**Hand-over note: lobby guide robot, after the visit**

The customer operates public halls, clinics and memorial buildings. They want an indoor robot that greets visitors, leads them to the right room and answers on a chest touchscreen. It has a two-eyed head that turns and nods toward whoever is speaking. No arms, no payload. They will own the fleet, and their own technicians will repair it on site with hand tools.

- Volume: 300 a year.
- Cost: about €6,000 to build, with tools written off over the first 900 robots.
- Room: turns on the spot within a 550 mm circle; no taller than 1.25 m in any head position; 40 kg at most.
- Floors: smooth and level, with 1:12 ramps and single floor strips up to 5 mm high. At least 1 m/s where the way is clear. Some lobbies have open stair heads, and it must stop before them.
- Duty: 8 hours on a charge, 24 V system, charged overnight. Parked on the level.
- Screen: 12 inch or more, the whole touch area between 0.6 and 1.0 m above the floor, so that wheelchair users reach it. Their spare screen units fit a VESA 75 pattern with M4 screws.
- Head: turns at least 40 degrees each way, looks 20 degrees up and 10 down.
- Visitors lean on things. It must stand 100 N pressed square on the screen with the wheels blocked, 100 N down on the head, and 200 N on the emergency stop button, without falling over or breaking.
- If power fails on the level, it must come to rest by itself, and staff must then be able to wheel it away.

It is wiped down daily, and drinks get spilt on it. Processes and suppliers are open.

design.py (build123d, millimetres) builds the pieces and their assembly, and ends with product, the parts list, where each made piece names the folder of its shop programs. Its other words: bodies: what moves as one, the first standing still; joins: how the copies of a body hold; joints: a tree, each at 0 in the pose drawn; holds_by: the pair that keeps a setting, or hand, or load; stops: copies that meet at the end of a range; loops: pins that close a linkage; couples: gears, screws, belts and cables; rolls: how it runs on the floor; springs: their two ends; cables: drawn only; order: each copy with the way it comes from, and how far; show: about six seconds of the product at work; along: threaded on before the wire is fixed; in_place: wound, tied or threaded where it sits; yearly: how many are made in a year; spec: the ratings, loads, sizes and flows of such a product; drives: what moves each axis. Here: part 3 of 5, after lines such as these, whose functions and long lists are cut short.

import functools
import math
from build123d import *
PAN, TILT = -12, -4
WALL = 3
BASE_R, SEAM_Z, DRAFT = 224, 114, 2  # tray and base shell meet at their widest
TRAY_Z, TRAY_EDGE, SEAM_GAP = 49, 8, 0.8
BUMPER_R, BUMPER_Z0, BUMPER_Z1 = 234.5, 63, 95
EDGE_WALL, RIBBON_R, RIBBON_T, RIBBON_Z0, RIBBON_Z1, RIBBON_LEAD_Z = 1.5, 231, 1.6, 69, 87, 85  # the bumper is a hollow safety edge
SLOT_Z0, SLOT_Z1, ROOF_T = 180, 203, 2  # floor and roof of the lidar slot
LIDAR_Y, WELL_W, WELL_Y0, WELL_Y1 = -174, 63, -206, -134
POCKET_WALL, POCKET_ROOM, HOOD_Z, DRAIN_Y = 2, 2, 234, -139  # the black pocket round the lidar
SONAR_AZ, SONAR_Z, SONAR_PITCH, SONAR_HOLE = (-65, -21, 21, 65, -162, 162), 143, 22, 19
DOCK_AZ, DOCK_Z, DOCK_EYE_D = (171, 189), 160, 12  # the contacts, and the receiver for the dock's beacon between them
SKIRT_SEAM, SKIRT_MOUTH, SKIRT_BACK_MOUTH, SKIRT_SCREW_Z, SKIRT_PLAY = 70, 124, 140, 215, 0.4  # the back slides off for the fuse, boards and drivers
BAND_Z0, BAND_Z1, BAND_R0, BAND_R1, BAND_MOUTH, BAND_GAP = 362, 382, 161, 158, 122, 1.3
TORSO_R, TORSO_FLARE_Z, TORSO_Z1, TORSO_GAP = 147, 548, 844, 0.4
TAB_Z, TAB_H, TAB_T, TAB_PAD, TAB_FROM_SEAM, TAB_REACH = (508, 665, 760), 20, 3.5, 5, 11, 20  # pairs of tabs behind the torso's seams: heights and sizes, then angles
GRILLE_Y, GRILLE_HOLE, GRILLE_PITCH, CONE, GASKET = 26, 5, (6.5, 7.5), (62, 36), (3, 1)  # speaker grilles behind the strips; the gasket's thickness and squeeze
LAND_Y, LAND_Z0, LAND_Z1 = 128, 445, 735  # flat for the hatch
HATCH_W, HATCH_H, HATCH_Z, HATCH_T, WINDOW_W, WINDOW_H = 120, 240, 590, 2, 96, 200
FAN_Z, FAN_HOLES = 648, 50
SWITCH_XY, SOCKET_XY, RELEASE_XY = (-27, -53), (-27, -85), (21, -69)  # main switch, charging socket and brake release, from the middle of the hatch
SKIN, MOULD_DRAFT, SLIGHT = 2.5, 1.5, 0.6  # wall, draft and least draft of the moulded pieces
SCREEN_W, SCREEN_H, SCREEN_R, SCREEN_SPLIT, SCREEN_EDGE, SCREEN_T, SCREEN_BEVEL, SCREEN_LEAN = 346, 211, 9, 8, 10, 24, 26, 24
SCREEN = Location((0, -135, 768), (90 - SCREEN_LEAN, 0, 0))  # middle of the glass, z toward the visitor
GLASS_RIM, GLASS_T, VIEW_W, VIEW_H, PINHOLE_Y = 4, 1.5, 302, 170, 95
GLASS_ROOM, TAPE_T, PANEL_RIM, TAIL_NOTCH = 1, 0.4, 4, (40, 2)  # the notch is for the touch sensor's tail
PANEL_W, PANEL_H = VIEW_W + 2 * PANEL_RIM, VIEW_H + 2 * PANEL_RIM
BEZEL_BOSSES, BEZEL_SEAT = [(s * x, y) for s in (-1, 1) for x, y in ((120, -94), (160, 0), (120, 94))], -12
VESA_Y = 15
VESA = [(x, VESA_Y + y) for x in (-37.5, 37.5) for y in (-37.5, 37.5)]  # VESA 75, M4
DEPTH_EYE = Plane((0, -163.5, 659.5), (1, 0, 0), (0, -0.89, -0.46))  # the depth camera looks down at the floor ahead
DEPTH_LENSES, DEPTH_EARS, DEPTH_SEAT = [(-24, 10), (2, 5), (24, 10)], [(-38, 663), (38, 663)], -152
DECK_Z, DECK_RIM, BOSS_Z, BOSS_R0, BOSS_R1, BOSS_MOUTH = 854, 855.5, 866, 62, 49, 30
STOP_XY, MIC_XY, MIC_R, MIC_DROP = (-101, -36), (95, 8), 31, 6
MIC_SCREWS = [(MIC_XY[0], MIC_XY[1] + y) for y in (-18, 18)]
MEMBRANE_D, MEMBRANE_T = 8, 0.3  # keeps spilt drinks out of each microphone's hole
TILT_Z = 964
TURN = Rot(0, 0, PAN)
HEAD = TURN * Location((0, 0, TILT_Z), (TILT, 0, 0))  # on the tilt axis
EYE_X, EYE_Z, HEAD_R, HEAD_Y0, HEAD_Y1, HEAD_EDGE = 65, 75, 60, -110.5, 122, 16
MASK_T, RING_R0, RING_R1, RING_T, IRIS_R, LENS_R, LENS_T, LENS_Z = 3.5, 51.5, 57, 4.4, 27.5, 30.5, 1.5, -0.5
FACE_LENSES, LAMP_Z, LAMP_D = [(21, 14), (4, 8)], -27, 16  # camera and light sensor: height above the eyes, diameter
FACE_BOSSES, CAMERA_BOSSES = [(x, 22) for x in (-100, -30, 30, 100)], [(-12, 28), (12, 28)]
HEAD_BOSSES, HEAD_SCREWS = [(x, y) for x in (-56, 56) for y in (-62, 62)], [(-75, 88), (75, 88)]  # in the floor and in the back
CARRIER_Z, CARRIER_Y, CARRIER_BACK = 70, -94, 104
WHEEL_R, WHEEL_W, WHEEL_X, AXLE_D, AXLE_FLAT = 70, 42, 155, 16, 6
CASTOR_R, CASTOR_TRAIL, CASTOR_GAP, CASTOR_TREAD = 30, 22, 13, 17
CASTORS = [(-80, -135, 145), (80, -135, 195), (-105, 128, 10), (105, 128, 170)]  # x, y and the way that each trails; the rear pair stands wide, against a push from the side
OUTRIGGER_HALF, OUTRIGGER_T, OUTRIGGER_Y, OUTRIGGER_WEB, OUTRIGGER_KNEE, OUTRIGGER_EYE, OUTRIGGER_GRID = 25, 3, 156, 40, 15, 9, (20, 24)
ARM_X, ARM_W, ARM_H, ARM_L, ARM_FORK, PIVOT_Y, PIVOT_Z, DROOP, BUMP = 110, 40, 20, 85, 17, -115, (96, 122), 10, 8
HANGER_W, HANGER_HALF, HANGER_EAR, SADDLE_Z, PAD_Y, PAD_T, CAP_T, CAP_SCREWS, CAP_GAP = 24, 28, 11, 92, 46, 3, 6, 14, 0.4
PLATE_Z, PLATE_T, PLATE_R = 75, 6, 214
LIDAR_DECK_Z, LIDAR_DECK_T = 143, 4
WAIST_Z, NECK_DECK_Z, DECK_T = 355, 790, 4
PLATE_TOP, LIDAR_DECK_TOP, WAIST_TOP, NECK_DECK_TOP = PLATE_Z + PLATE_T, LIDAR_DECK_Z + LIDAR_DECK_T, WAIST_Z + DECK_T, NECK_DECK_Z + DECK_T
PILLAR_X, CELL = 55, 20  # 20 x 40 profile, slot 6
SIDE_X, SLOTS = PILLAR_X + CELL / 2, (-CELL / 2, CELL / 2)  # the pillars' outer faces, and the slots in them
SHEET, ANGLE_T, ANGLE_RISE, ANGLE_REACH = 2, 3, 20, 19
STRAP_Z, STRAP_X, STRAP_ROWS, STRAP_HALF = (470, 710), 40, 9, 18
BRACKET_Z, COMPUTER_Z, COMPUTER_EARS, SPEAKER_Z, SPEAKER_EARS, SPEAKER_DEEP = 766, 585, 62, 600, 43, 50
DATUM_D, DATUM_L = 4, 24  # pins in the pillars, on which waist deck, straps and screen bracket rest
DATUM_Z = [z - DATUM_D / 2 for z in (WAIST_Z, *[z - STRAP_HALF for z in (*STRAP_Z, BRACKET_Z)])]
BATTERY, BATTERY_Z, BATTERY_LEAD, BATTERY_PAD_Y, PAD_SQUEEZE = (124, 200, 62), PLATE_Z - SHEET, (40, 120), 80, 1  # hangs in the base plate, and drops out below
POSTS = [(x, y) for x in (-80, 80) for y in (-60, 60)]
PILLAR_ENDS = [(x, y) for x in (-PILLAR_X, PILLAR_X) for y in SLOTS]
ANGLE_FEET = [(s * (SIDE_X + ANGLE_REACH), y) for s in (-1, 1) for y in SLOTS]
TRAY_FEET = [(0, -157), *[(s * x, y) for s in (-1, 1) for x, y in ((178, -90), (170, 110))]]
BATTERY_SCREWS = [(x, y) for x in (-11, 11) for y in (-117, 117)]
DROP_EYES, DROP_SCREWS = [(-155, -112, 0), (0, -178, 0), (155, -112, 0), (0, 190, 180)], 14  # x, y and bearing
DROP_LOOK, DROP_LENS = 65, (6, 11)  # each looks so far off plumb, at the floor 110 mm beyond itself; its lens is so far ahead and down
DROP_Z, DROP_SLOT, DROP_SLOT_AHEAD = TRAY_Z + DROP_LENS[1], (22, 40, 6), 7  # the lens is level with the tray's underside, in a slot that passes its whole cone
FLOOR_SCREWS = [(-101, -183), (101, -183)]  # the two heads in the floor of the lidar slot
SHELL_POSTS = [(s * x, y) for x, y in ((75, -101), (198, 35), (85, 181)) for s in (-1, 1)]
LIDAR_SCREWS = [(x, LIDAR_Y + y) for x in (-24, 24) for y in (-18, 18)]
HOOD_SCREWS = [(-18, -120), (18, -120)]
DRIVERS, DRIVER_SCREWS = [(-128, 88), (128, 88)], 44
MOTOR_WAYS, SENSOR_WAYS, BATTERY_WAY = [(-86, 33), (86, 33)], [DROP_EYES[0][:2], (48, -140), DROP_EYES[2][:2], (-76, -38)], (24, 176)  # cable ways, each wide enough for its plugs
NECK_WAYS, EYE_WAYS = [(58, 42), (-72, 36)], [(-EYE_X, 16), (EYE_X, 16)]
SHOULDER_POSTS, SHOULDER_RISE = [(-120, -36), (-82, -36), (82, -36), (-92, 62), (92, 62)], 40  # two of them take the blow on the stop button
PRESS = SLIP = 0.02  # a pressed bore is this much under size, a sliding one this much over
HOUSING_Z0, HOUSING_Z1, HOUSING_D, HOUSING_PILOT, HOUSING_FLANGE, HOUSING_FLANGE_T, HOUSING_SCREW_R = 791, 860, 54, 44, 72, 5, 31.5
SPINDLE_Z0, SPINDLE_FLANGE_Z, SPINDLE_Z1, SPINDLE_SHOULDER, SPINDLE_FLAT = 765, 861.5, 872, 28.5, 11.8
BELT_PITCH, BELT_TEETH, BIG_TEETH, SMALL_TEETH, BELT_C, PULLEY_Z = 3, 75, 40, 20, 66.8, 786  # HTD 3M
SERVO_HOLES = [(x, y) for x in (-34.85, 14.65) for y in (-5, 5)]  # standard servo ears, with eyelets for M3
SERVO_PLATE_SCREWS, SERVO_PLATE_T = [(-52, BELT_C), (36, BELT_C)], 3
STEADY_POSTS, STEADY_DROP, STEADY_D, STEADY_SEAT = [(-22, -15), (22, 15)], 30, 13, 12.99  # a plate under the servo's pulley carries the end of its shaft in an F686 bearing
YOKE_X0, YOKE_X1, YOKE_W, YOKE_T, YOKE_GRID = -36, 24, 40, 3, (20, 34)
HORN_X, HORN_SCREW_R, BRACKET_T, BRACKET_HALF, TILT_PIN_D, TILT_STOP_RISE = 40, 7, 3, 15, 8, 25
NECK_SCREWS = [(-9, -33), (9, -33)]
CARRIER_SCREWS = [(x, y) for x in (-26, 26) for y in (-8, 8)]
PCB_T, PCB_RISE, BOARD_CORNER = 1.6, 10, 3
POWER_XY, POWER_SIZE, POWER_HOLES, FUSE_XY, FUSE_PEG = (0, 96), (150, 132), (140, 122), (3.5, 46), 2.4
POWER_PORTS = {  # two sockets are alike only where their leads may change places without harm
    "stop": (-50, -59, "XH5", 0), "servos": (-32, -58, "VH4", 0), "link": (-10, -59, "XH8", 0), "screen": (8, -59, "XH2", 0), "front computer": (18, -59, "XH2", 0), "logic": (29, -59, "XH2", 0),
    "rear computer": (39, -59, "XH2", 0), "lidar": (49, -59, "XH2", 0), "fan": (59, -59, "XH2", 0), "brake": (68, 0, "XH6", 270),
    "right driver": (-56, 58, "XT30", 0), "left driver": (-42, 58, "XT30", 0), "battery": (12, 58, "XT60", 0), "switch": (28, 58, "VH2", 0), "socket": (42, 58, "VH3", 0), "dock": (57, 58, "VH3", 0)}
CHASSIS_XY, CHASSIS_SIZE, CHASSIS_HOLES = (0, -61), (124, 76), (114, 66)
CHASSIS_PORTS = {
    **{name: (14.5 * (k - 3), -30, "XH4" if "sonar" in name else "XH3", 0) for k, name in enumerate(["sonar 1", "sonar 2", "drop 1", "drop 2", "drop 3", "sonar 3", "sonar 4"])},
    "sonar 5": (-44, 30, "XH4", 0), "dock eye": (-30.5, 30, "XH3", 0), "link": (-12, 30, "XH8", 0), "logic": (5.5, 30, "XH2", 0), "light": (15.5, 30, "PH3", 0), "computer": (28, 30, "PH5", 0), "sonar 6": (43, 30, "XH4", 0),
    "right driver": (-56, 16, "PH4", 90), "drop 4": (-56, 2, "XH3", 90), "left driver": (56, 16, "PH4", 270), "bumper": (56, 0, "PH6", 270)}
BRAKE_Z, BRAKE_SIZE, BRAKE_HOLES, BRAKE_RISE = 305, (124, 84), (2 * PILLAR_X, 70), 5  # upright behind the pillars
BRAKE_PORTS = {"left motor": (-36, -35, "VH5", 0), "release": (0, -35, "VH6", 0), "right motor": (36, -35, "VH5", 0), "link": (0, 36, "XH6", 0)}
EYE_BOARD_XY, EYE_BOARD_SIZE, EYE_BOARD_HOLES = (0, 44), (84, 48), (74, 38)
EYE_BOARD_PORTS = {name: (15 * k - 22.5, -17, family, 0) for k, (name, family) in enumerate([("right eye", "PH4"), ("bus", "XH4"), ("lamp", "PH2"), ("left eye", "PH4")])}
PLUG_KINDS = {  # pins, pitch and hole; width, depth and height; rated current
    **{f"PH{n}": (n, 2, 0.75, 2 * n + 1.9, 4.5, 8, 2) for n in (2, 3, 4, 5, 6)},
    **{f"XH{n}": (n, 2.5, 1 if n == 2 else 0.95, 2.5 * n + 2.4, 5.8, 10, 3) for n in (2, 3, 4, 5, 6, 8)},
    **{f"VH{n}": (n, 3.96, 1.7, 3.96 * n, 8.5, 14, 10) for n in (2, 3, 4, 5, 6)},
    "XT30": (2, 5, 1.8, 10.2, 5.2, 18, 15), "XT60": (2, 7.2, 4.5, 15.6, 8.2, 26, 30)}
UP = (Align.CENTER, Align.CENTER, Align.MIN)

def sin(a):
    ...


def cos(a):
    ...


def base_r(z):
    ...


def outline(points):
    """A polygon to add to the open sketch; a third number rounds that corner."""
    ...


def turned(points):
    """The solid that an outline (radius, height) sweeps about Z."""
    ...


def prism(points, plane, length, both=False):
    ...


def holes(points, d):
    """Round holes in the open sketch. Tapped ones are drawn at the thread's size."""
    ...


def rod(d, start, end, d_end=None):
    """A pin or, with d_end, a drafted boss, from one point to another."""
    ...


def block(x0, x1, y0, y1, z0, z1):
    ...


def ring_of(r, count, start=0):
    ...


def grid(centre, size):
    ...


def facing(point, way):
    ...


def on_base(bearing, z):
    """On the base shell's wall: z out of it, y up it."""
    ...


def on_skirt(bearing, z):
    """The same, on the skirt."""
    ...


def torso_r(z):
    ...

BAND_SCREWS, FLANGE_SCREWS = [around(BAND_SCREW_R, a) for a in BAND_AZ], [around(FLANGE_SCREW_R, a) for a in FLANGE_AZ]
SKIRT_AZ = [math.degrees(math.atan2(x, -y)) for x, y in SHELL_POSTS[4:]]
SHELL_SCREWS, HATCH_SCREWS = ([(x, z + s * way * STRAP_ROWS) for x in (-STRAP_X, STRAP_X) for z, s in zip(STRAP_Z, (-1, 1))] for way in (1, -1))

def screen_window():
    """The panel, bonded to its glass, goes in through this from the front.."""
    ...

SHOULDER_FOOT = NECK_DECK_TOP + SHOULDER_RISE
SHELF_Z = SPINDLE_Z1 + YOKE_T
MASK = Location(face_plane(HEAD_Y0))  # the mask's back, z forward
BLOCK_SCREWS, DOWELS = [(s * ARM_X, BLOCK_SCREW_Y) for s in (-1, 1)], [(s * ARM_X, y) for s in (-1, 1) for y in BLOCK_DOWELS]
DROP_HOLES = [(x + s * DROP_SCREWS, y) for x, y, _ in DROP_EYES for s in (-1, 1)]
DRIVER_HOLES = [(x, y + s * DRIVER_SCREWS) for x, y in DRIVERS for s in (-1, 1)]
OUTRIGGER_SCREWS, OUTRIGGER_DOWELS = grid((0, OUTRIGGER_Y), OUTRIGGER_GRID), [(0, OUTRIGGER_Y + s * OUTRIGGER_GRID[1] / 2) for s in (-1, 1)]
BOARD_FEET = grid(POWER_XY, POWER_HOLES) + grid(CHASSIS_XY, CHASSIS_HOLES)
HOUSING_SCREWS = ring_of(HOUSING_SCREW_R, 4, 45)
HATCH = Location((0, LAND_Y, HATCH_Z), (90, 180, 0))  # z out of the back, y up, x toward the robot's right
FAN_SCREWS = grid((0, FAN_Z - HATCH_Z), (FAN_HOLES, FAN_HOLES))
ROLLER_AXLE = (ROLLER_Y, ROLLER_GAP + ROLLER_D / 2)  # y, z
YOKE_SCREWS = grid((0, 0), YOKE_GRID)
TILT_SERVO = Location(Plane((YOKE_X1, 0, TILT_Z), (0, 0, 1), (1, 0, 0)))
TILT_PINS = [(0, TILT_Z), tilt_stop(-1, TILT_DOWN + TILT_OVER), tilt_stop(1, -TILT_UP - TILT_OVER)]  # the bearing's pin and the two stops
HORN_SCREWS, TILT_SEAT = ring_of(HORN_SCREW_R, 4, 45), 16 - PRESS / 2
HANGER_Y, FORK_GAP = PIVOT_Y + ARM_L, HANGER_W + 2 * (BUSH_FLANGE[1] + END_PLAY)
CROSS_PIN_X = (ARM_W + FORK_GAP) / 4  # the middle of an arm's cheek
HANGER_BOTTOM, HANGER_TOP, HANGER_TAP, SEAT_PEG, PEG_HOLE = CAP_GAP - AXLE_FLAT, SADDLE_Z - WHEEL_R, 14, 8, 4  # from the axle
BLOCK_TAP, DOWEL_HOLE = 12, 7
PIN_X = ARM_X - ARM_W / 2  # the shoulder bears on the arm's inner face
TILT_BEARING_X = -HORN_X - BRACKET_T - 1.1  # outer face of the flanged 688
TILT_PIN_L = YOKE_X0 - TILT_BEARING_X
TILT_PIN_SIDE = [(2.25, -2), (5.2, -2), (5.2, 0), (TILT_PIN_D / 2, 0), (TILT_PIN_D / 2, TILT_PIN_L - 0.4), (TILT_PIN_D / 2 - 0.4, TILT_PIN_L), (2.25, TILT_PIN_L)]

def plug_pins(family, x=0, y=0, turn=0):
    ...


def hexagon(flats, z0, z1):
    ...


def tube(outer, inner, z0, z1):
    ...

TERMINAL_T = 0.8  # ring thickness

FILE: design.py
def pulley(teeth, bore, hub, thread):
    """HTD 3M for a 9 mm belt; the hub's end is on z = 0."""
    r = teeth * BELT_PITCH / (2 * math.pi) - 0.38
    with BuildPart() as part:
        with BuildSketch(Plane.XY.offset(PULLEY_HUB + 1.2)):
            Circle(r)
            with PolarLocations(r - 0.28, teeth):
                Circle(1, mode=Mode.SUBTRACT)
        extrude(amount=PULLEY_FACE)
        add([rod(hub, (0, 0, 0), (0, 0, PULLEY_HUB)), *[rod(2 * r + 4.6, (0, 0, z), (0, 0, z + 1.2)) for z in (PULLEY_HUB, PULLEY_HUB + 1.2 + PULLEY_FACE)]])
        add([rod(bore, (0, 0, 0), (0, 0, 30)), rod(thread, (0, 0, PULLEY_HUB / 2), (hub, 0, PULLEY_HUB / 2))], mode=Mode.SUBTRACT)
    return part.part


PULLEY_HUB, PULLEY_FACE, BELT_W = 7.5, 10.3, 9


def belt():
    """Round the big pulley at the origin and the small one toward +y."""
    r1, r2 = (n * BELT_PITCH / (2 * math.pi) for n in (BIG_TEETH, SMALL_TEETH))
    lean = math.asin((r1 - r2) / BELT_C)
    wrap, run, loop = r1 * (math.pi / 2 + lean), BELT_C * math.cos(lean), BELT_TEETH * BELT_PITCH

    def point(s, out):
        s = (s + loop / 2) % loop - loop / 2
        side, s = math.copysign(1, s), abs(s)
        along = min(max(s - wrap, 0), run)
        turn = min(s, wrap) / r1 + max(s - wrap - run, 0) / r2
        r = r1 + (r2 - r1) * along / run + out
        return side * r * math.sin(turn), BELT_C * along / run - r * math.cos(turn)

    tooth, first = [(-0.85, -0.42), (-0.65, -1.05), (-0.3, -1.45), (0.3, -1.45), (0.65, -1.05), (0.85, -0.42)], r1 * math.radians(PAN)
    with BuildPart() as part:
        with BuildSketch():
            with BuildLine():
                corners = [point(s, 0.8) for s in (wrap, wrap + run, -wrap - run, -wrap)]
                Line(*corners[:2])
                ThreePointArc(corners[1], (0, BELT_C + r2 + 0.8), corners[2])
                Line(*corners[2:])
                ThreePointArc(corners[3], (0, -r1 - 0.8), corners[0])
            make_face()
            add(outline([point(first + k * BELT_PITCH + s, out + 0.06) for k in range(BELT_TEETH) for s, out in tooth]), mode=Mode.SUBTRACT)
        extrude(amount=BELT_W / 2, both=True)
    return part.part


# ================================================================ bought units
AXLE_END = WHEEL_X - ARM_X + HANGER_W / 2 + 2  # from the middle of the wheel


def hub_stator():
    """On a hollow axle with a flat."""
    r = AXLE_D / 2
    with BuildPart() as stator:
        add(turned([(0, 10 - AXLE_END), (4, 10 - AXLE_END), (4, -AXLE_END), (r - 0.5, -AXLE_END), (r, 0.5 - AXLE_END), (r, -13), (14, -13), (14, -4), (28, -4), (28, -12), (48, -12), (48, 12), (28, 12), (28, 4), (14, 4), (14, 13), (r, 13), (r, 18), (0, 18)]))
        add(block(-r, r, -r, -AXLE_FLAT, -AXLE_END, HANGER_W + 2.5 - AXLE_END), mode=Mode.SUBTRACT)
        with BuildSketch(Plane.XY.offset(-12)), PolarLocations(42, 18):  # slots between the wound teeth
            Rectangle(14, 2.5)
        extrude(amount=24, mode=Mode.SUBTRACT)
    return stator.part


def hub_rotor():
    r, w, bore = WHEEL_R - 14, WHEEL_W / 2, AXLE_D / 2 + 0.05
    with BuildPart() as rotor:
        add(turned([(bore, -w), (20, -w), (24, 2 - w), (r - 4, 2 - w), (r - 4, -w), (r, -w), (r, w), (r - 4, w), (r - 4, w - 2), (24, w - 2), (20, w), (0, w), (0, 18.5), (bore, 18.5), (bore, 13.1), (18, 13.1), (20, 16), (48.6, 16),
                    (48.6, -16), (20, -16), (18, -13.1), (bore, -13.1)]))
        add([rod(6, (*p, w - 2), (*p, w)) for p in ring_of(46, 6)])
    return rotor.part


def tyre(r, inner, z0, z1, round_):
    return turned([(inner, z0), (r, z0, round_), (r, z1, round_), (inner, z1)])


CASTOR_STEM, CASTOR_HUB = 25, CASTOR_R - 6


def castor_stem():
    with BuildPart() as stem:
        add([hexagon(17, PLATE_Z - 5, PLATE_Z), rod(10, (0, 0, PLATE_Z), (0, 0, PLATE_Z + CASTOR_STEM)), rod(8, (0, 0, 46), (0, 0, PLATE_Z - 5))])
    return stem.part


def castor_body():
    """Stands on the floor under its stem, and trails toward +x."""
    top, x, z = PLATE_Z - 5, CASTOR_TRAIL, CASTOR_R
    with BuildPart() as body:
        add(prism([(-11, top - 10), (-11, 36, 12), (x - 6, z - 14, 10), (x + 22, z - 10, 12), (x + 16, z + 24, 14), (11, top - 10)], Plane.XZ, CASTOR_GAP / 2 - 0.3, True))
        add(turned([(0, top - 11), (12, top - 11), (12, top, 1.5), (0, top)]))
        add([rod(8.1, (0, 0, 45), (0, 0, top)), rod(8.1, (x, -20, z), (x, 20, z))], mode=Mode.SUBTRACT)
    return body.part


def castor_wheels():
    """Both discs and their axle."""
    inner, outer = CASTOR_GAP / 2, CASTOR_GAP / 2 + CASTOR_TREAD
    half = [(4, inner), (CASTOR_HUB, inner), (CASTOR_HUB, outer), (CASTOR_HUB - 4, outer + 0.8), (0, outer + 0.8)]
    return turned([(r, -z) for r, z in half[::-1]] + half)


SERVO_EAR, SERVO_TOP, SERVO_BACK, SERVO_PORTS = 2.5, 11.6, -26.7, (-20, -2)


def servo_case():
    """The underside of its ears is on z = 0, its output on the z axis.."""
    with BuildPart() as case:
        with BuildSketch(Plane.XY.offset(SERVO_BACK)), Locations((-10.1, 0)):
            RectangleRounded(40.4, 20, 1)
        extrude(amount=10 - SERVO_BACK)
        with BuildSketch():
            with Locations((-10.1, 0)):
                RectangleRounded(54.5, 20, 1.5)
            holes(SERVO_HOLES, 3.4)
        extrude(amount=SERVO_EAR)
        add(rod(13, (0, 0, 10), (0, 0, SERVO_TOP)))
        add(rod(6.1, (0, 0, 4), (0, 0, SERVO_TOP)), mode=Mode.SUBTRACT)
        add([block(x - 3, x + 3, -5, 5, SERVO_BACK, SERVO_BACK + 0.5) for x in SERVO_PORTS], mode=Mode.SUBTRACT)  # bus sockets
    return case.part


def servo_shaft():
    with BuildPart() as shaft:
        add(rod(6 - SLIP, (0, 0, 4), (0, 0, 42)))
        add(block(2.5, 3, -3, 3, SERVO_TOP + 0.5, 30), mode=Mode.SUBTRACT)
    return shaft.part


HORN_TOP = HORN_X - YOKE_X1


def servo_horn():
    with BuildPart() as horn:
        add([rod(6, (0, 0, 4), (0, 0, HORN_TOP - 3)), rod(20, (0, 0, HORN_TOP - 3), (0, 0, HORN_TOP))])
        add([rod(3, (*p, HORN_TOP - 3), (*p, HORN_TOP)) for p in HORN_SCREWS], mode=Mode.SUBTRACT)
    return horn.part


def battery():
    """Its leads leave its back.."""
    with BuildPart() as pack:
        Box(*BATTERY, align=UP)
        fillet(pack.edges().filter_by(Axis.Z), 6)
    return pack.part


DRIVER_PORTS, DRIVER_H = {"motor": (0, -22), "signal": (0, 0), "power": (0, 22)}, 30


def wheel_driver():
    with BuildPart() as driver:
        with BuildSketch():
            RectangleRounded(64, 100, 4)
            holes([(0, -DRIVER_SCREWS), (0, DRIVER_SCREWS)], 4.5)
        extrude(amount=3)
        add([block(-32, 32, -38, 38, 3, DRIVER_H - 7), *[block(-14, 14, y - 5, y + 5, DRIVER_H - 7, DRIVER_H) for _, y in DRIVER_PORTS.values()]])
        add([block(s * 29 - 3, s * 29 + 3, -38, 38, z, z + 2.5) for s in (-1, 1) for z in (5, 10, 15)], mode=Mode.SUBTRACT)
    return driver.part


LIDAR_H, DOME_Z, DOME_R, LIDAR_PORTS = 31, 40, 20, {"power": (-12, 38, 20), "data": (8, 38, 20)}


def lidar_body():
    with BuildPart() as body:
        with BuildSketch():
            RectangleRounded(60, 60, 5)
        extrude(amount=LIDAR_H)
        add([Rot(0, 0, a) * block(x - 1.5, x + 1.5, -30, -25, 8, LIDAR_H) for a in (-90, 0, 90) for x in range(-21, 22, 6)], mode=Mode.SUBTRACT)  # cooling fins
        add(turned([(0, LIDAR_H), (24.5, LIDAR_H), (24.5, LIDAR_H + 2), (DOME_R + 1, DOME_Z), (0, DOME_Z)]))
        add([rod(9, (x, 30, z), (x, y, z)) for x, y, z in LIDAR_PORTS.values()])
        add([rod(3, (x, y - LIDAR_Y, 0), (x, y - LIDAR_Y, 7)) for x, y in LIDAR_SCREWS], mode=Mode.SUBTRACT)
    return body.part


def lidar_dome():
    with BuildPart() as dome:
        with Locations((0, 0, DOME_Z)):
            Sphere(DOME_R)
        split(bisect_by=Plane.XY.offset(DOME_Z))
    return dome.part


SONAR_BACK, SONAR_FACE, SONAR_SLEEVE = -14, 0.8, (18.2, 14.6, -6)


def sonar():
    """A transmitter and a receiver in one holder."""
    with BuildPart() as holder:
        with BuildSketch():
            SlotCenterToCenter(SONAR_PITCH, SONAR_HOLE + 3, rotation=90)
        extrude(amount=SONAR_FACE)
        with Locations((0, -SONAR_PITCH / 2), (0, SONAR_PITCH / 2)):
            add(rod(SONAR_HOLE - 0.2, (0, 0, 0), (0, 0, SONAR_BACK)))
            add(tube(*SONAR_SLEEVE, SONAR_FACE), mode=Mode.SUBTRACT)
    return holder.part


def dock_eye():
    r = DOCK_EYE_D / 2
    return turned([(0, SONAR_BACK), (r - 0.1, SONAR_BACK), (r - 0.1, 0), (r + 1.5, 0), (r + 1.5, SONAR_FACE), (0, SONAR_FACE)])


DROP_PLUG = 11


def drop_sensor():
    """It hangs along z and looks toward +y; its plug stands in a socket in its back."""
    (y, z), look = DROP_LENS, Vector(0, sin(DROP_LOOK), cos(DROP_LOOK))
    near, far = ((y + s * 7 * cos(DROP_LOOK), z - s * 7 * sin(DROP_LOOK)) for s in (1, -1))
    with BuildPart() as sensor:
        with BuildSketch():
            SlotCenterToCenter(2 * DROP_SCREWS, 9)
            holes([(-DROP_SCREWS, 0), (DROP_SCREWS, 0)], 3.4)
        extrude(amount=2)
        add(prism([(-10, 0), (near[0], 0), near, far, (-10, far[1])], Plane.YZ, 9, True))
        add([rod(8, (0, y, z), Vector(0, y, z) + look), block(-5, 5, -3, 3, -DROP_PLUG, 0)])
    return sensor.part


def bumper():
    """A hollow safety edge. A thin rib backs the contact strip in its crown, so the strip is the first thing that a touch loads; then the rib folds and gives 6 mm more."""
    t, crown, middle = EDGE_WALL, RIBBON_R + RIBBON_T, (RIBBON_Z0 + RIBBON_Z1) / 2
    with BuildPart() as edge:
        add(turned([(base_r(BUMPER_Z0), BUMPER_Z0), (base_r(BUMPER_Z1), BUMPER_Z1), (BUMPER_R - 0.7, BUMPER_Z1, 5), (BUMPER_R, BUMPER_Z0 + 4), (BUMPER_R - 0.1, BUMPER_Z0, 2.5)]))
        add(turned([(base_r(BUMPER_Z0) + t, BUMPER_Z0 + t), (base_r(BUMPER_Z1) + t, BUMPER_Z1 - t), (crown, BUMPER_Z1 - t, 3.5), (crown, BUMPER_Z0 + t, 1)]), mode=Mode.SUBTRACT)
        add(tube(2 * RIBBON_R, 2 * base_r(middle) + t, middle - t / 2, middle + t / 2))
        add(rod(5, (BASE_R - 5, 0, RIBBON_LEAD_Z), (BASE_R + 3, 0, RIBBON_LEAD_Z)), mode=Mode.SUBTRACT)
    return edge.part


def ribbon_switch():
    """One for the front half and one for the back."""
    with BuildPart() as ribbon:
        add(tube(2 * (RIBBON_R + RIBBON_T), 2 * RIBBON_R, RIBBON_Z0, RIBBON_Z1))
        split(bisect_by=Plane.XZ.offset(1))
    return ribbon.part


LIGHT_R, LIGHT_H = 147, 10
LIGHT_Z = BAND_Z1 - WALL - LIGHT_H


def waist_light():
    with BuildPart() as light:
        add(tube(2 * LIGHT_R + 8, 2 * LIGHT_R, 0, LIGHT_H))
        add(block(-3, 3, 0, 200, 0, LIGHT_H), mode=Mode.SUBTRACT)
    return light.part


EAR_T, CASE_HALF, PORT_Y, PORT_Z, AERIAL_X = 3, 52, 60, 20, -48
TOP_PORTS, BOTTOM_PORTS = (-22, -6, 10, 26, 41), (-40, -24, -8, 8, 24, 40)


def computer():
    """Its back is on z = 0, y is up."""
    with BuildPart() as case:
        with BuildSketch():
            RectangleRounded(128, 2 * COMPUTER_EARS + 14, 4)
            holes(grid((0, 0), (2 * PILLAR_X, 2 * COMPUTER_EARS)), 5.5)
        extrude(amount=EAR_T)
        add([block(-64, 64, -CASE_HALF, CASE_HALF, EAR_T, 33), *[block(x - 1, x + 1, -CASE_HALF, CASE_HALF, 33, 45) for x in range(-63, 64, 9)]])
        add([block(x - 5.5, x + 5.5, *sorted((s * CASE_HALF, s * PORT_Y)), PORT_Z - 4, PORT_Z + 4) for s, row in ((1, TOP_PORTS), (-1, BOTTOM_PORTS)) for x in row])
        add(rod(6.35, (AERIAL_X, CASE_HALF, PORT_Z), (AERIAL_X, CASE_HALF + 6, PORT_Z)))  # SMA
    return case.part


def aerial():
    return turned([(3.175, 0), (5, 0), (5, 22), (3.5, 80, 3), (0, 80), (0, 7), (3.175, 7)])


SPEAKER_HALF = 35


def speaker():
    with BuildPart() as box:
        with BuildSketch():
            RectangleRounded(16, 2 * SPEAKER_EARS + 14, 4)
            holes([(0, -SPEAKER_EARS), (0, SPEAKER_EARS)], 5.5)
        extrude(amount=EAR_T)
        with BuildSketch():
            RectangleRounded(44, 2 * SPEAKER_HALF, 6)
        extrude(amount=SPEAKER_DEEP)
        with BuildSketch(Plane.XY.offset(SPEAKER_DEEP)):
            SlotOverall(*CONE, rotation=90)
        extrude(amount=-6, taper=55, mode=Mode.SUBTRACT)
    return box.part


def fan():
    with BuildPart() as frame:
        with BuildSketch():
            RectangleRounded(60, 60, 5)
            Circle(28.5, mode=Mode.SUBTRACT)
            holes(grid((0, 0), (FAN_HOLES, FAN_HOLES)), 3.4)
        extrude(amount=-15)
        add([rod(25, (0, 0, 0), (0, 0, -13)), block(-29, 29, -1.5, 1.5, -2, 0), block(-1.5, 1.5, -29, 29, -2, 0)])
        add([Rot(0, 0, 360 * k / 7) * Location((19, 0, -8), (40, 0, 0)) * block(-8.5, 7.5, -6, 6, -0.5, 0.5) for k in range(7)])
    return frame.part


ROCKER_HOLE = 23  # hole in the panel
ROCKER_BEZEL = 26  # bezel's diameter
ROCKER_LIP = 2.2  # bezel's height above the panel
ROCKER_PANEL_MAX = 2.5  # thickest panel
ROCKER_DEPTH = 17  # body behind the panel's front, without terminals
ROCKER_BALL = 19.2  # rocker's diameter
ROCKER_TIP = 10  # rocker's tilt to either side
ROCKER_TABS = [(0, -3.5), (0, 3.5)]  # terminals' places
ROCKER_TAB = 6.3  # terminals' width
ROCKER_TAB_T = 0.8  # terminals' thickness
ROCKER_TAB_L = 8  # terminals' length


def make_rocker_body():
    r, down = ROCKER_HOLE / 2 - 0.15, (Align.CENTER, Align.CENTER, Align.MAX)
    with BuildPart() as body:
        Cylinder(ROCKER_BEZEL / 2, ROCKER_LIP, align=(Align.CENTER, Align.CENTER, Align.MIN))
        fillet(body.edges().group_by(Axis.Z)[-1], ROCKER_LIP / 2)
        Cylinder(r, ROCKER_DEPTH, align=down)
        with BuildSketch(Plane.XZ):
            for s in (-1, 1):
                with BuildLine():
                    Polyline((s * (r - 1), -HATCH_T), (s * (r + 0.15), -HATCH_T), (s * (r + 0.9), -ROCKER_PANEL_MAX - 0.4), (s * (r - 0.2), -ROCKER_DEPTH + 1), (s * (r - 1), -ROCKER_DEPTH + 1), close=True)
                make_face()
        extrude(amount=2.5, both=True)  # sprung wings, as they sit behind the hatch
        Sphere(ROCKER_BALL / 2 + 0.2, mode=Mode.SUBTRACT)  # the seat that the rocker tips in
        with Locations(*[(x, y, 0.5 - ROCKER_DEPTH) for x, y in ROCKER_TABS]):
            Box(ROCKER_TAB, ROCKER_TAB_T, ROCKER_TAB_L + 0.5, align=down)
        with Locations(*[Location((x, y, 3 - ROCKER_DEPTH - ROCKER_TAB_L), (90, 0, 0)) for x, y in ROCKER_TABS]):
            Cylinder(ROCKER_TAB / 6, 2, mode=Mode.SUBTRACT)
    return body.part


def make_rocker_rocker():
    r, up = ROCKER_BALL / 2, ROCKER_LIP - 0.2
    with BuildPart() as rocker:
        with Locations(Location((0, 0, 0), (ROCKER_TIP, 0, 0))):
            Sphere(r)  # a ball cut to a rocker, so that it tips in its seat without a gap
            with Locations((0, 0, -r / 2)):
                Box(2 * r, 2 * r, r, align=(Align.CENTER, Align.CENTER, Align.MAX), mode=Mode.SUBTRACT)
            for side, align in ((1, Align.MIN), (-1, Align.MAX)):
                with Locations(Location((0, 0, up), (side * ROCKER_TIP, 0, 0))):
                    Box(3 * r, 3 * r, 2 * r, align=(Align.CENTER, align, Align.MIN), mode=Mode.SUBTRACT)
            with Locations(Location((0, 0, up), (ROCKER_TIP, 0, 0))):
                with Locations((0, r / 2, 0)):
                    Box(r / 12, r / 3, 0.4, mode=Mode.SUBTRACT)  # I
            with Locations(Location((0, 0, up), (-ROCKER_TIP, 0, 0))):
                with Locations((0, -r / 2, 0)):
                    Torus(r / 6, r / 24, mode=Mode.SUBTRACT)  # O
    return rocker.part


CAM_FRONT, CAM_PLATE, CAM_GRID, CAM_HOLE, CAM_SHAFT, CAM_TAP = 48, 5, (36, 36), 10, 6, 12  # a rotary cam switch; the panel's front is on z = 0
CAM_BODY, CAM_BASE, CAM_STAGE, CAM_KNOB, CAM_GRIP, CAM_HIGH, CAM_THROW = 43, 18, 9.6, 29, (34, 8), 20, 60
CAM_SCREWS = grid((0, 0), CAM_GRID)
CAM_TERMINALS = [(x, y, -HATCH_T - CAM_BASE - (k + 0.5) * CAM_STAGE) for k in (0, 1) for x, y in grid((0, 0), (CAM_BODY / 2, CAM_BODY - 3))]


def cam_plate():
    with BuildPart() as plate:
        with BuildSketch():
            RectangleRounded(CAM_FRONT, CAM_FRONT, 3)
            holes([(0, 0)], CAM_SHAFT + 2)
            holes(CAM_SCREWS, 4.5)
        extrude(amount=CAM_PLATE)
        fillet(plate.faces().sort_by(Axis.Z)[-1].outer_wire().edges(), 1)
        add([rod(8.2, (*p, CAM_PLATE / 2), (*p, CAM_PLATE)) for p in CAM_SCREWS], mode=Mode.SUBTRACT)
        add([Rot(0, 0, -a) * block(-0.5, 0.5, 16, 18, CAM_PLATE - 0.4, CAM_PLATE) for a in (0, CAM_THROW)], mode=Mode.SUBTRACT)  # a mark for each position
    return plate.part


def cam_body():
    """The detent, and behind it two stages of two contacts, with their terminals above and below."""
    with BuildPart() as body:
        with BuildSketch(Plane.XY.offset(-HATCH_T)):
            RectangleRounded(CAM_BODY, CAM_BODY, 4)
        extrude(amount=-CAM_BASE)
        with BuildSketch(Plane.XY.offset(-HATCH_T - CAM_BASE)):
            RectangleRounded(CAM_BODY - 3, CAM_BODY - 9, 2)
        extrude(amount=-2 * CAM_STAGE - 2)
        add([rod(6, (x, 0, z), (x, y, z)) for x, y, z in CAM_TERMINALS])
        add([rod(d, (*p, -HATCH_T), (*p, -HATCH_T - CAM_TAP)) for p, d in [((0, 0), CAM_SHAFT + 0.1), *[(p, 4) for p in CAM_SCREWS]]], mode=Mode.SUBTRACT)
    return body.part


def cam_knob():
    with BuildPart() as knob:
        add([rod(CAM_KNOB, (0, 0, CAM_PLATE + 0.1), (0, 0, CAM_PLATE + 3)), rod(CAM_SHAFT, (0, 0, CAM_PLATE + 1), (0, 0, -CAM_TAP))])
        with BuildSketch(Plane.XY.offset(CAM_PLATE + 3)):
            SlotOverall(*CAM_GRIP, rotation=90)
        extrude(amount=CAM_HIGH - 3, taper=3)
        fillet(knob.edges().group_by(Axis.Z)[-1], 1)
    return knob.part


SOCKET_CUPS = -12


def charge_socket():
    """GX16, three pins; the panel's back is on z = 0."""
    with BuildPart() as socket:
        add(turned([(0, -7.5), (8, -7.5), (8, -2.5), (9.5, -2.5), (9.5, 0), (8, 0), (8, 11.5), (6.6, 11.5), (6.6, 1), (0, 1)]))
        add([rod(2, (*p, SOCKET_CUPS), (*p, 9)) for p in ring_of(3.8, 3)])
    return socket.part


STOP_COLLAR, STOP_RISE, STOP_TABS, STOP_TRAVEL = 5, 27, -34, 4


def stop_body():
    with BuildPart() as body:
        add(turned([(0, -9.5), (8, -9.5), (8, 0), (10, 0), (10, STOP_COLLAR, 1.2), (6.6, STOP_COLLAR), (6.6, -3), (0, -3)]))
    return body.part


def stop_contacts():
    with BuildPart() as contacts:
        add([block(-9, 9, -9, 9, STOP_TABS + 6, -9.5), *[block(x - 1.4, x + 1.4, y - 0.25, y + 0.25, STOP_TABS, STOP_TABS + 6) for x, y in grid((0, 0), (8.8, 6))]])
    return contacts.part


def stop_head():
    with BuildPart() as head:
        add(turned([(0, STOP_TRAVEL - 3), (6.5, STOP_TRAVEL - 3), (6.5, STOP_COLLAR + STOP_TRAVEL), (10, STOP_COLLAR + STOP_TRAVEL), (10.5, 16), (15, 17, 1), (15, STOP_RISE - 1.5, 3), (0, STOP_RISE)]))
        add([rod(3, (*p, 16), (*p, STOP_RISE)) for p in ring_of(15.8, 12)], mode=Mode.SUBTRACT)
    return head.part


def microphones():
    """A round board with six capsules in foam sleeves."""
    with BuildPart() as array:
        with BuildSketch():
            Circle(MIC_R + 7)
            holes([(x - MIC_XY[0], y - MIC_XY[1]) for x, y in MIC_SCREWS], 2.4)
        extrude(amount=-PCB_T)
        add([Pos(*p) * tube(7, 3, 0, MIC_DROP - MEMBRANE_T) for p in ring_of(MIC_R, 6)] + [block(-16, -4, 4, 12, -8, -PCB_T)])
    return array.part


def depth_camera():
    low, high = DEPTH_EARS[0][1] - 6, DEPTH_EARS[0][1] + 7
    with BuildPart() as camera:
        add([block(-42, 42, DEPTH_SEAT, DEPTH_SEAT + PCB_T, low, high), block(-30, 30, DEPTH_SEAT - 2.5, DEPTH_SEAT, low + 1, high)])
        add([DEPTH_EYE.location * rod(d - 0.4, (x, 0, -9), (x, 0, -1.2 - abs(x) / 24)) for x, d in DEPTH_LENSES])
        add([rod(2.4, (x, DEPTH_SEAT, z), (x, DEPTH_SEAT + PCB_T, z)) for x, z in DEPTH_EARS], mode=Mode.SUBTRACT)
    return camera.part


def cover_glass():
    with BuildPart() as glass:
        with BuildSketch():
            RectangleRounded(SCREEN_W - 2 * (GLASS_RIM + GLASS_ROOM), SCREEN_H - 2 * (GLASS_RIM + GLASS_ROOM), SCREEN_R - GLASS_RIM - GLASS_ROOM)
        extrude(amount=TAPE_T - GLASS_T)
    return glass.part


def glass_tape():
    """The glass's soft bed, all round the display."""
    with BuildPart() as tape:
        with BuildSketch(Plane.XY.offset(-GLASS_T)):
            RectangleRounded(SCREEN_W - 2 * GLASS_RIM - 0.4, SCREEN_H - 2 * GLASS_RIM - 0.4, SCREEN_R - GLASS_RIM)
            add(screen_window(), mode=Mode.SUBTRACT)
            holes([(0, PINHOLE_Y)], 5)
        extrude(amount=TAPE_T)
    return tape.part


LEDGE, GLASS_BACK, FRAME_BACK, PANEL_BACK = -GLASS_T - SKIN, TAPE_T - GLASS_T, -9, -14


def display():
    """It comes bonded to the glass, with its controller on its back."""
    w, h = VIEW_W / 2, VIEW_H / 2
    with BuildPart() as panel:
        add([block(-w, w, -h, h, FRAME_BACK, GLASS_BACK), block(-55, 55, VESA_Y - 25, VESA_Y + 25, PANEL_BACK, FRAME_BACK)])
    return panel.part


def display_frame():
    with BuildPart() as frame:
        with BuildSketch(Plane.XY.offset(FRAME_BACK)):
            Rectangle(PANEL_W, PANEL_H)
            Rectangle(VIEW_W, VIEW_H, mode=Mode.SUBTRACT)
        extrude(amount=GLASS_BACK - FRAME_BACK)
    return frame.part


def screen_camera():
    with BuildPart() as camera:
        add([block(-15, 15, PINHOLE_Y - 4, PINHOLE_Y + 4, LEDGE - 3.5, LEDGE), rod(4.6, (0, PINHOLE_Y, LEDGE), (0, PINHOLE_Y, -GLASS_T - 0.2))])
    return camera.part


EYE_SEAT, EYE_BACK, CAMERA_SEAT, LAMP_BACK = LENS_Z - 1.5, -7, -5, -8

def eye_display():
    return turned([(0, EYE_BACK), (IRIS_R + 3, EYE_BACK), (IRIS_R + 3, EYE_SEAT), (IRIS_R - 0.2, EYE_SEAT), (IRIS_R - 0.2, LENS_Z - 0.2), (0, LENS_Z - 0.2)])


def face_camera():
    with BuildPart() as camera:
        add([block(-16, 16, -2, 32, CAMERA_SEAT - PCB_T, CAMERA_SEAT), *[rod(d - 0.3, (0, z, CAMERA_SEAT), (0, z, MASK_T - 0.3)) for z, d in FACE_LENSES]])
        add([rod(d / 2, (0, z, MASK_T - 1.3), (0, z, MASK_T)) for z, d in FACE_LENSES] + [rod(2.4, (*p, CAMERA_SEAT - PCB_T), (*p, CAMERA_SEAT)) for p in CAMERA_BOSSES], mode=Mode.SUBTRACT)
    return camera.part


def lamp():
    r = LAMP_D / 2 - 0.1
    return turned([(0, LAMP_BACK), (r + 1.5, LAMP_BACK), (r + 1.5, 0), (r, 0), (r, MASK_T), (r - 1, MASK_T), (2.5, 0), (2.5, 2, 1.9), (0, 2)])


def plug(family):
    """A socket on the board with its keyed plug in it."""
    hole, w, deep, high = PLUG_KINDS[family][2:6]
    with BuildPart() as pair:
        add([block(-w / 2, w / 2, -deep / 2, deep / 2, 0, high - 3), block(0.8 - w / 2, w / 2 - 0.8, 0.7 - deep / 2, deep / 2 - 0.7, high - 3, high), block(-1, 1, -deep / 2, 0, high - 3, high - 1)])
        add([rod(hole - 0.25, (*p, 0), (*p, -PCB_T - 1.5)) for p in plug_pins(family)])
    return pair.part


# ================================================================ where the repeated pieces stand; z points the way that each comes from
SIDES = (-1, 1)
FLIP = Rot(180, 0, 0)


def on_top(points, z, place=Location()):
    return [place * Pos(*p[:2], z) for p in points]


def beneath(points, z, place=Location()):
    return [place * Pos(*p[:2], z) * FLIP for p in points]


def upright(point, way):
    """Facing that level way, with y up."""
    return Location(Plane(point, x_dir=Vector(0, 0, 1).cross(Vector(way)), z_dir=way))


def on_sides(z, slots=SLOTS):
    return [upright((s * SIDE_X, y, z), (s, 0, 0)) for s in SIDES for y in slots]


HANGERS = [Pos(s * ARM_X, 0, WHEEL_R) for s in SIDES]
HUBS = [upright((s * WHEEL_X, 0, WHEEL_R), (s, 0, 0)) for s in SIDES]
PIVOTS = [(PIVOT_Y, PIVOT_Z[0]), (HANGER_Y, PIVOT_Z[0]), (HANGER_Y, PIVOT_Z[1]), (PIVOT_Y, PIVOT_Z[1])]  # of one side, round the linkage: y, z
DROOP_ANGLE, BUMP_ANGLE = (round(math.degrees(math.asin(rise / ARM_L)), 2) for rise in (-DROOP, BUMP))
SWIVELS = [Location((x, y, 0), (0, 0, a)) for x, y, a in CASTORS]
CASTOR_AXLES = [p * Location((CASTOR_TRAIL, 0, CASTOR_R), (90, 0, 0)) for p in SWIVELS]
COMPUTERS = [upright((0, s * CELL, COMPUTER_Z), (0, s, 0)) for s in SIDES]
SPEAKERS = on_sides(SPEAKER_Z, SLOTS[1:])
LIDAR, STOP, FACE = Pos(0, LIDAR_Y, LIDAR_DECK_TOP), Pos(*STOP_XY, DECK_Z), HEAD * MASK
MICROPHONES = Pos(*MIC_XY, DECK_Z - SKIN - MIC_DROP)
PAN_SERVO = Pos(0, BELT_C, NECK_DECK_TOP + SERVO_PLATE_T + SERVO_EAR) * FLIP
SMALL_TURN = Rot(0, 0, 90 + PAN * BIG_TEETH / SMALL_TEETH - 180 * BELT_TEETH / SMALL_TEETH)  # in mesh with the belt
BIG_PULLEY, SMALL_PULLEY = TURN * Pos(0, 0, PULLEY_Z) * FLIP, Pos(0, BELT_C, PULLEY_Z) * SMALL_TURN * FLIP
STEADY = Pos(0, BELT_C, NECK_DECK_TOP - STEADY_DROP - SERVO_PLATE_T)
HORN = HEAD * Location(Plane((YOKE_X1, 0, 0), (0, 1, 0), (1, 0, 0)))
TILT_BEARING = TURN * facing((TILT_BEARING_X, 0, TILT_Z), (1, 0, 0))
POWER, CHASSIS = (Pos(*xy, LIDAR_DECK_TOP + PCB_RISE) for xy in (POWER_XY, CHASSIS_XY))
EYE_BOARD = HEAD * Pos(*EYE_BOARD_XY, CARRIER_Z + SHEET + PCB_RISE)
BRAKE = upright((0, CELL + BRAKE_RISE, BRAKE_Z), (0, 1, 0))
BRAKE_FEET = on_top(grid((0, 0), BRAKE_HOLES), -BRAKE_RISE, BRAKE)
SWITCH, SOCKET, RELEASE = HATCH * Pos(*SWITCH_XY, HATCH_T), HATCH * Pos(*SOCKET_XY), HATCH * Pos(*RELEASE_XY, HATCH_T)
BOARDS = {"Power board": (POWER, POWER_PORTS), "Chassis board": (CHASSIS, CHASSIS_PORTS), "Brake board": (BRAKE, BRAKE_PORTS), "Eye board": (EYE_BOARD, EYE_BOARD_PORTS)}
PLUGS = [(board, family, place * Location((x, y, PCB_T), (0, 0, turn))) for board, (place, ports) in BOARDS.items() for x, y, family, turn in ports.values()]
SLOT_JOINTS = sorted(  # a slot nut's place, and the thickness that its screw clamps
    [(p, ANGLE_T) for z in (LIDAR_DECK_TOP, WAIST_TOP) for p in on_sides(z + ANGLE_RISE)] + [(p, SHEET) for p in on_sides(BRACKET_Z)]
    + [(p, SHEET) for z in STRAP_Z for s in SIDES for p in on_sides(z + s * STRAP_ROWS, SLOTS[1:])]
    + [(p * Pos(0, s * SPEAKER_EARS), EAR_T) for p in SPEAKERS for s in SIDES] + [(p * Pos(*q), EAR_T) for p in COMPUTERS for q in grid((0, 0), (2 * PILLAR_X, 2 * COMPUTER_EARS))], key=lambda j: j[0].position.Z)

PINS = [TURN * facing((TILT_BEARING_X, *p), (1, 0, 0)) for p in TILT_PINS]
ROLLER_PINS = [upright((s * (OUTRIGGER_HALF + TILT_PIN_L), *ROLLER_AXLE), (-s, 0, 0)) for s in SIDES]
DOCK_STUDS = [on_base(a, DOCK_Z) * Pos(0, 0, -WALL - 0.08) * FLIP for a in DOCK_AZ]  # on the inside of the wall
CLINCHES = [  # the piece that each nut is pressed into, and its place
    *[(f"Skirt angle-{k + 1}", on_skirt(a, SKIRT_SCREW_Z) * Pos(0, 0, -WALL - SKIRT_PLAY - SHEET) * FLIP) for k, a in enumerate(SKIRT_AZ)],
    *[(f"Rear strap-{k + 1}", upright((x, LAND_Y - WALL - SHEET, z), (0, -1, 0))) for k, middle in enumerate(STRAP_Z) for x, z in grid((0, middle), (2 * STRAP_X, 2 * STRAP_ROWS))],
    *[("Head bracket-1", p) for p in beneath(CARRIER_SCREWS, CARRIER_Z - BRACKET_T, HEAD)],
    *[("Head carrier-1", p) for p in on_top(HEAD_BOSSES, CARRIER_Z + SHEET, HEAD) + [HEAD * upright((x, CARRIER_BACK - SHEET, z), (0, -1, 0)) for x, z in HEAD_SCREWS]]]
DOCK_STACK = {"Dock washer": 0, "Dock thin nut": 1.6, "Dock terminal": 4.6, "Dock spring washer": 4.6 + TERMINAL_T, "Dock nut": 6.2 + TERMINAL_T}


def tab_place(half, s, z):
    """In the front (-1) or back (1) half, beside the seam on side s; it leans with the wall."""
    lean = math.degrees(math.atan(torso_r(z - 0.5) - torso_r(z + 0.5)))
    return Rot(0, 0, s * (90 + half * TAB_FROM_SEAM)) * Location((0, WALL - torso_r(z), z), (-lean, 0, 0)) * Pos(0, TORSO_R - WALL) * Rot(0, 90 + 90 * s * half, 0)


SCREWS = {  # size and places; those of the frame, running gear and neck that have no lock nut go in with medium threadlocker
    "Axle screw": ("ISO4762 M6x16", [q for p in HANGERS for q in beneath([(0, -CAP_SCREWS), (0, CAP_SCREWS)], -AXLE_FLAT - CAP_T, p)]),
    "Plate screw": ("ISO4762 M6x16", beneath(POSTS + BLOCK_SCREWS, PLATE_Z)),
    "Deck screw": ("ISO4762 M6x12", on_top(POSTS + BLOCK_SCREWS, LIDAR_DECK_TOP)),
    "Tray screw": ("ISO7380 M4x8", beneath(TRAY_FEET, TRAY_Z)),
    "Outrigger screw": ("ISO4762 M4x10", beneath(OUTRIGGER_SCREWS, PLATE_Z - OUTRIGGER_T)),
    "Battery screw": ("ISO4762 M4x10", beneath(BATTERY_SCREWS, BATTERY_Z - SHEET)),
    "Drop sensor screw": ("ISO4762 M3x6", beneath(DROP_HOLES, DROP_Z - 2)),
    "Pillar foot screw": ("ISO7380 M5x12", beneath(PILLAR_ENDS, LIDAR_DECK_Z)),
    "Pillar top screw": ("ISO7380 M5x12", on_top(PILLAR_ENDS, NECK_DECK_TOP)),
    "Angle screw": ("ISO4762 M4x8", [p for z in (LIDAR_DECK_TOP, WAIST_TOP) for p in on_top(ANGLE_FEET, z + ANGLE_T)]),
    "Slot screw": ("ISO7380 M5x8", [p * Pos(0, 0, t) for p, t in SLOT_JOINTS]),
    "Lidar screw": ("ISO4762 M3x8", beneath(LIDAR_SCREWS, LIDAR_DECK_Z)),
    "Driver screw": ("ISO4762 M4x8", on_top(DRIVER_HOLES, LIDAR_DECK_TOP + 3)),
    "Board screw": ("ISO7380 M3x6", on_top(BOARD_FEET, LIDAR_DECK_TOP + PCB_RISE + PCB_T) + on_top(grid((0, 0), EYE_BOARD_HOLES), PCB_T, EYE_BOARD)),
    "Brake board screw": ("ISO7380 M5x12", on_top(grid((0, 0), BRAKE_HOLES), PCB_T, BRAKE)),
    "Post screw": ("ISO4762 M4x10", beneath(SHELL_POSTS, LIDAR_DECK_Z)),
    "Roof screw": ("ISO7380 M4x12", on_top(SHELL_POSTS, SLOT_Z1 + ROOF_T)),
    "Skirt screw": ("ISO7380 M4x8", [on_skirt(a, SKIRT_SCREW_Z) for a in SKIRT_AZ]),
    "Floor screw": ("ISO7380 M4x10", on_top(FLOOR_SCREWS, SLOT_Z0 + 1)),
    "Hood screw": ("ISO7380 M3x10", on_top(HOOD_SCREWS, SLOT_Z1 + ROOF_T + POCKET_WALL)),
    "Flange screw": ("ISO7380 M4x8", on_top(FLANGE_SCREWS, BAND_Z0)),
    "Lug screw": ("ISO7380 M4x12", on_top(BAND_SCREWS, BAND_Z1 + 4)),
    "Back screw": ("ISO7380 M4x8", [upright((x, LAND_Y, z), (0, 1, 0)) for x, z in SHELL_SCREWS]),
    "Hatch screw": ("ISO7380 M4x10", [upright((x, LAND_Y + HATCH_T, z), (0, 1, 0)) for x, z in HATCH_SCREWS]),
    "Fan screw": ("ISO7380 M3x20", on_top(FAN_SCREWS, HATCH_T, HATCH)),
    "Release screw": ("ISO7380 M4x12", on_top(CAM_SCREWS, CAM_PLATE / 2, RELEASE)),
    "Screen screw": ("ISO4762 M4x10", beneath(VESA, -SCREEN_T - WALL - SHEET, SCREEN)),
    "Bezel screw": ("TAPPING 2.9x9.5", beneath(BEZEL_BOSSES, BEZEL_SEAT - SKIN, SCREEN)),
    "Chin screw": ("TAPPING 2.2x6.5", [upright((x, DEPTH_SEAT + PCB_T, z), (0, 1, 0)) for x, z in DEPTH_EARS]),
    "Microphone screw": ("TAPPING 2.2x6.5", beneath(MIC_SCREWS, DECK_Z - SKIN - MIC_DROP - PCB_T)),
    "Shoulder screw": ("ISO4762 M4x10", beneath(SHOULDER_POSTS, NECK_DECK_Z)),
    "Housing screw": ("ISO4762 M4x10", on_top(HOUSING_SCREWS, NECK_DECK_TOP + HOUSING_FLANGE_T)),
    "Tension screw": ("ISO4762 M4x8", on_top(SERVO_PLATE_SCREWS, NECK_DECK_TOP + SERVO_PLATE_T)),
    "Pan servo screw": ("ISO4762 M3x6", beneath(SERVO_HOLES, 0, PAN_SERVO)),
    "Steady screw": ("ISO4762 M4x8", beneath(STEADY_POSTS, 0, STEADY)),
    "Small set screw": ("ISO4026 M3x4", [SMALL_PULLEY * facing((2.5 + 4, 0, PULLEY_HUB / 2), (1, 0, 0))]),
    "Big set screw": ("ISO4026 M4x5", [BIG_PULLEY * facing((SPINDLE_FLAT + 5, 0, PULLEY_HUB / 2), (1, 0, 0))]),
    "Yoke screw": ("ISO4762 M4x10", on_top(YOKE_SCREWS, SHELF_Z, TURN)),
    "Tilt servo screw": ("ISO4762 M3x6", on_top(SERVO_HOLES, SERVO_EAR, TURN * TILT_SERVO)),
    "Tilt pin screw": ("ISO4762 M4x20", [p * Pos(0, 0, TILT_PIN_SIDE[0][1]) * FLIP for p in PINS + ROLLER_PINS]),
    "Neck screw": ("ISO4762 M3x6", [p for a in (0, 180) for p in on_top(NECK_SCREWS, SHELF_Z + SKIN, TURN * Rot(0, 0, a))]),
    "Horn screw": ("ISO4762 M3x6", on_top(HORN_SCREWS, HORN_TOP + BRACKET_T, HORN)),
    "Carrier screw": ("ISO4762 M4x8", on_top(CARRIER_SCREWS, CARRIER_Z + SHEET, HEAD)),
    "Face screw": ("TAPPING 2.9x9.5", beneath(FACE_BOSSES, HEAD_Y0 - CARRIER_Y - SHEET, FACE)),
    "Camera screw": ("TAPPING 2.2x6.5", beneath(CAMERA_BOSSES, CAMERA_SEAT - PCB_T, FACE)),
    "Collar screw": ("ISO4762 M4x8", beneath(HEAD_BOSSES, CARRIER_Z - SKIN, HEAD)),
    "Head screw": ("ISO4762 M4x8", [HEAD * upright((x, CARRIER_BACK + SKIN, z), (0, 1, 0)) for x, z in HEAD_SCREWS]),
}
STANDOFFS = {  # thread, length and places
    "Tray standoff": (4, PLATE_Z - TRAY_Z - WALL, beneath(TRAY_FEET, PLATE_Z)),
    "Sensor standoff": (3, PLATE_Z - DROP_Z, beneath(DROP_HOLES, PLATE_Z)),
    "Floor standoff": (4, SLOT_Z0 - WALL - LIDAR_DECK_TOP, on_top(FLOOR_SCREWS, LIDAR_DECK_TOP)),
    "Band standoff": (4, BAND_Z1 - WALL - WAIST_TOP, on_top(BAND_SCREWS, WAIST_TOP)),
    "Shoulder standoff": (4, SHOULDER_RISE, beneath(SHOULDER_POSTS, SHOULDER_FOOT)),
    "Steady standoff": (4, STEADY_DROP, beneath(STEADY_POSTS, SERVO_PLATE_T + STEADY_DROP, STEADY)),
    "Board standoff": (3, PCB_RISE, on_top(BOARD_FEET, LIDAR_DECK_TOP) + on_top(grid((0, 0), EYE_BOARD_HOLES), -PCB_RISE, EYE_BOARD)),
}
GROMMETS = {  # hole, panel, the piece that each sits in, and places
    "Deck grommet": (18, DECK_T, ["Lidar deck-1"] * 6 + ["Neck deck-1"] * 2, on_top(MOTOR_WAYS + SENSOR_WAYS, LIDAR_DECK_Z) + on_top(NECK_WAYS, NECK_DECK_Z)),
    "Sensor grommet": (18, PLATE_T, ["Base plate-1"] * len(DROP_EYES), on_top(DROP_EYES, PLATE_Z)),
    "Battery grommet": (25, LIDAR_DECK_T, ["Lidar deck-1"], on_top([BATTERY_WAY], LIDAR_DECK_Z)),
    "Head grommet": (16, BRACKET_T, ["Head bracket-1"], [HEAD * Pos(0, 0, CARRIER_Z - BRACKET_T)]),
    "Display grommet": (20, 2, ["Screen bracket-1"] + ["Head carrier-1"] * 2, beneath([(0, VESA_Y)], -SCREEN_T - WALL, SCREEN) + beneath(EYE_WAYS, HEAD_Y0 - CARRIER_Y, FACE)),
}
AT = {
    **{name: row[-1] for name, row in (SCREWS | STANDOFFS | GROMMETS).items()},
    **{f"{family} plug": [p for _, f, p in PLUGS if f == family] for family in PLUG_KINDS},
    "Pivot block": [Pos(s * ARM_X, 0) for s in SIDES],
    "Block dowel": beneath(DOWELS, PLATE_TOP + DOWEL_HOLE - 1),
    "Swing arm": [Location((s * ARM_X, PIVOT_Y, z), (0, 90 + 90 * s, 0)) for s in SIDES for z in PIVOT_Z],
    "Pivot bush": [upright((s * ARM_X + t * HANGER_W / 2, *p), (t, 0, 0)) for s in SIDES for p in PIVOTS for t in SIDES],
    "Pivot pin": [upright((s * PIN_X, *p), (s, 0, 0)) for s in SIDES for p in PIVOTS],
    "Cross pin": [Location((s * (ARM_X - CROSS_PIN_X), y, z), (0, 180 * (z == PIVOT_Z[0]), 0)) * Pos(0, 0, ARM_H / 2) for s in SIDES for y, z in PIVOTS],
    "Arm pad": beneath([(s * ARM_X, PAD_Y) for s in SIDES], PLATE_TOP) + on_top([(s * ARM_X, HANGER_Y) for s in SIDES], LIDAR_DECK_Z),
    "Spring seat": [p * Pos(0, 0, HANGER_TOP) for p in HANGERS] + beneath([(s * ARM_X, 0) for s in SIDES], LIDAR_DECK_Z),
    "Castor tyre": [p * turn for p in CASTOR_AXLES for turn in (Location(), FLIP)],
    "Castor washer": on_top(CASTORS, PLATE_TOP),
    "Castor nut": on_top(CASTORS, PLATE_TOP + 2),
    "Outrigger dowel": beneath(OUTRIGGER_DOWELS, PLATE_TOP),
    "Anti-tip roller": [p * Pos(0, 0, TILT_PIN_L / 2) for p in ROLLER_PINS],
    "Deck post": on_top(POSTS, PLATE_TOP),
    "Shell post": on_top(SHELL_POSTS, LIDAR_DECK_TOP),
    "Drop sensor": [Location((x, y, DROP_Z), (0, 0, a)) * FLIP for x, y, a in DROP_EYES],
    "Battery pad": on_top([(0, s * BATTERY_PAD_Y) for s in SIDES], BATTERY_Z + BATTERY[2] - PAD_SQUEEZE)
    + [upright((0, s * (BATTERY[1] / 2 - PAD_SQUEEZE), BATTERY_Z + BATTERY[2] / 2), (0, s, 0)) for s in SIDES] + [upright((s * (BATTERY[0] / 2 - PAD_SQUEEZE), 0, BATTERY_Z + 12), (s, 0, 0)) for s in SIDES],
    "Wheel driver": on_top(DRIVERS, LIDAR_DECK_TOP),
    "Pillar": on_top([(s * PILLAR_X, 0) for s in SIDES], LIDAR_DECK_TOP),
    "Pillar angle": [Rot(0, 0, a) * Pos(SIDE_X, 0, z) for z in (LIDAR_DECK_TOP, WAIST_TOP) for a in (180, 0)],
    "Datum pin": [p * Pos(0, 0, DATUM_L - CELL) for z in DATUM_Z for p in on_sides(z, [0])],
    "Slot nut": [p for p, _ in SLOT_JOINTS] + BRAKE_FEET,
    "Board spacer": BRAKE_FEET,
    "Sonar": [on_base(a, SONAR_Z) for a in SONAR_AZ],
    "Sonar sleeve": [on_base(a, SONAR_Z) * Pos(0, s * SONAR_PITCH / 2) for a in SONAR_AZ for s in SIDES],
    "Dock contact": [on_base(a, DOCK_Z) for a in DOCK_AZ],
    **{name: [p * Location((0, 0, z), (0, 0, -90)) for p in DOCK_STUDS] for name, z in DOCK_STACK.items()},
    "Hood nut": beneath(HOOD_SCREWS, SLOT_Z1),
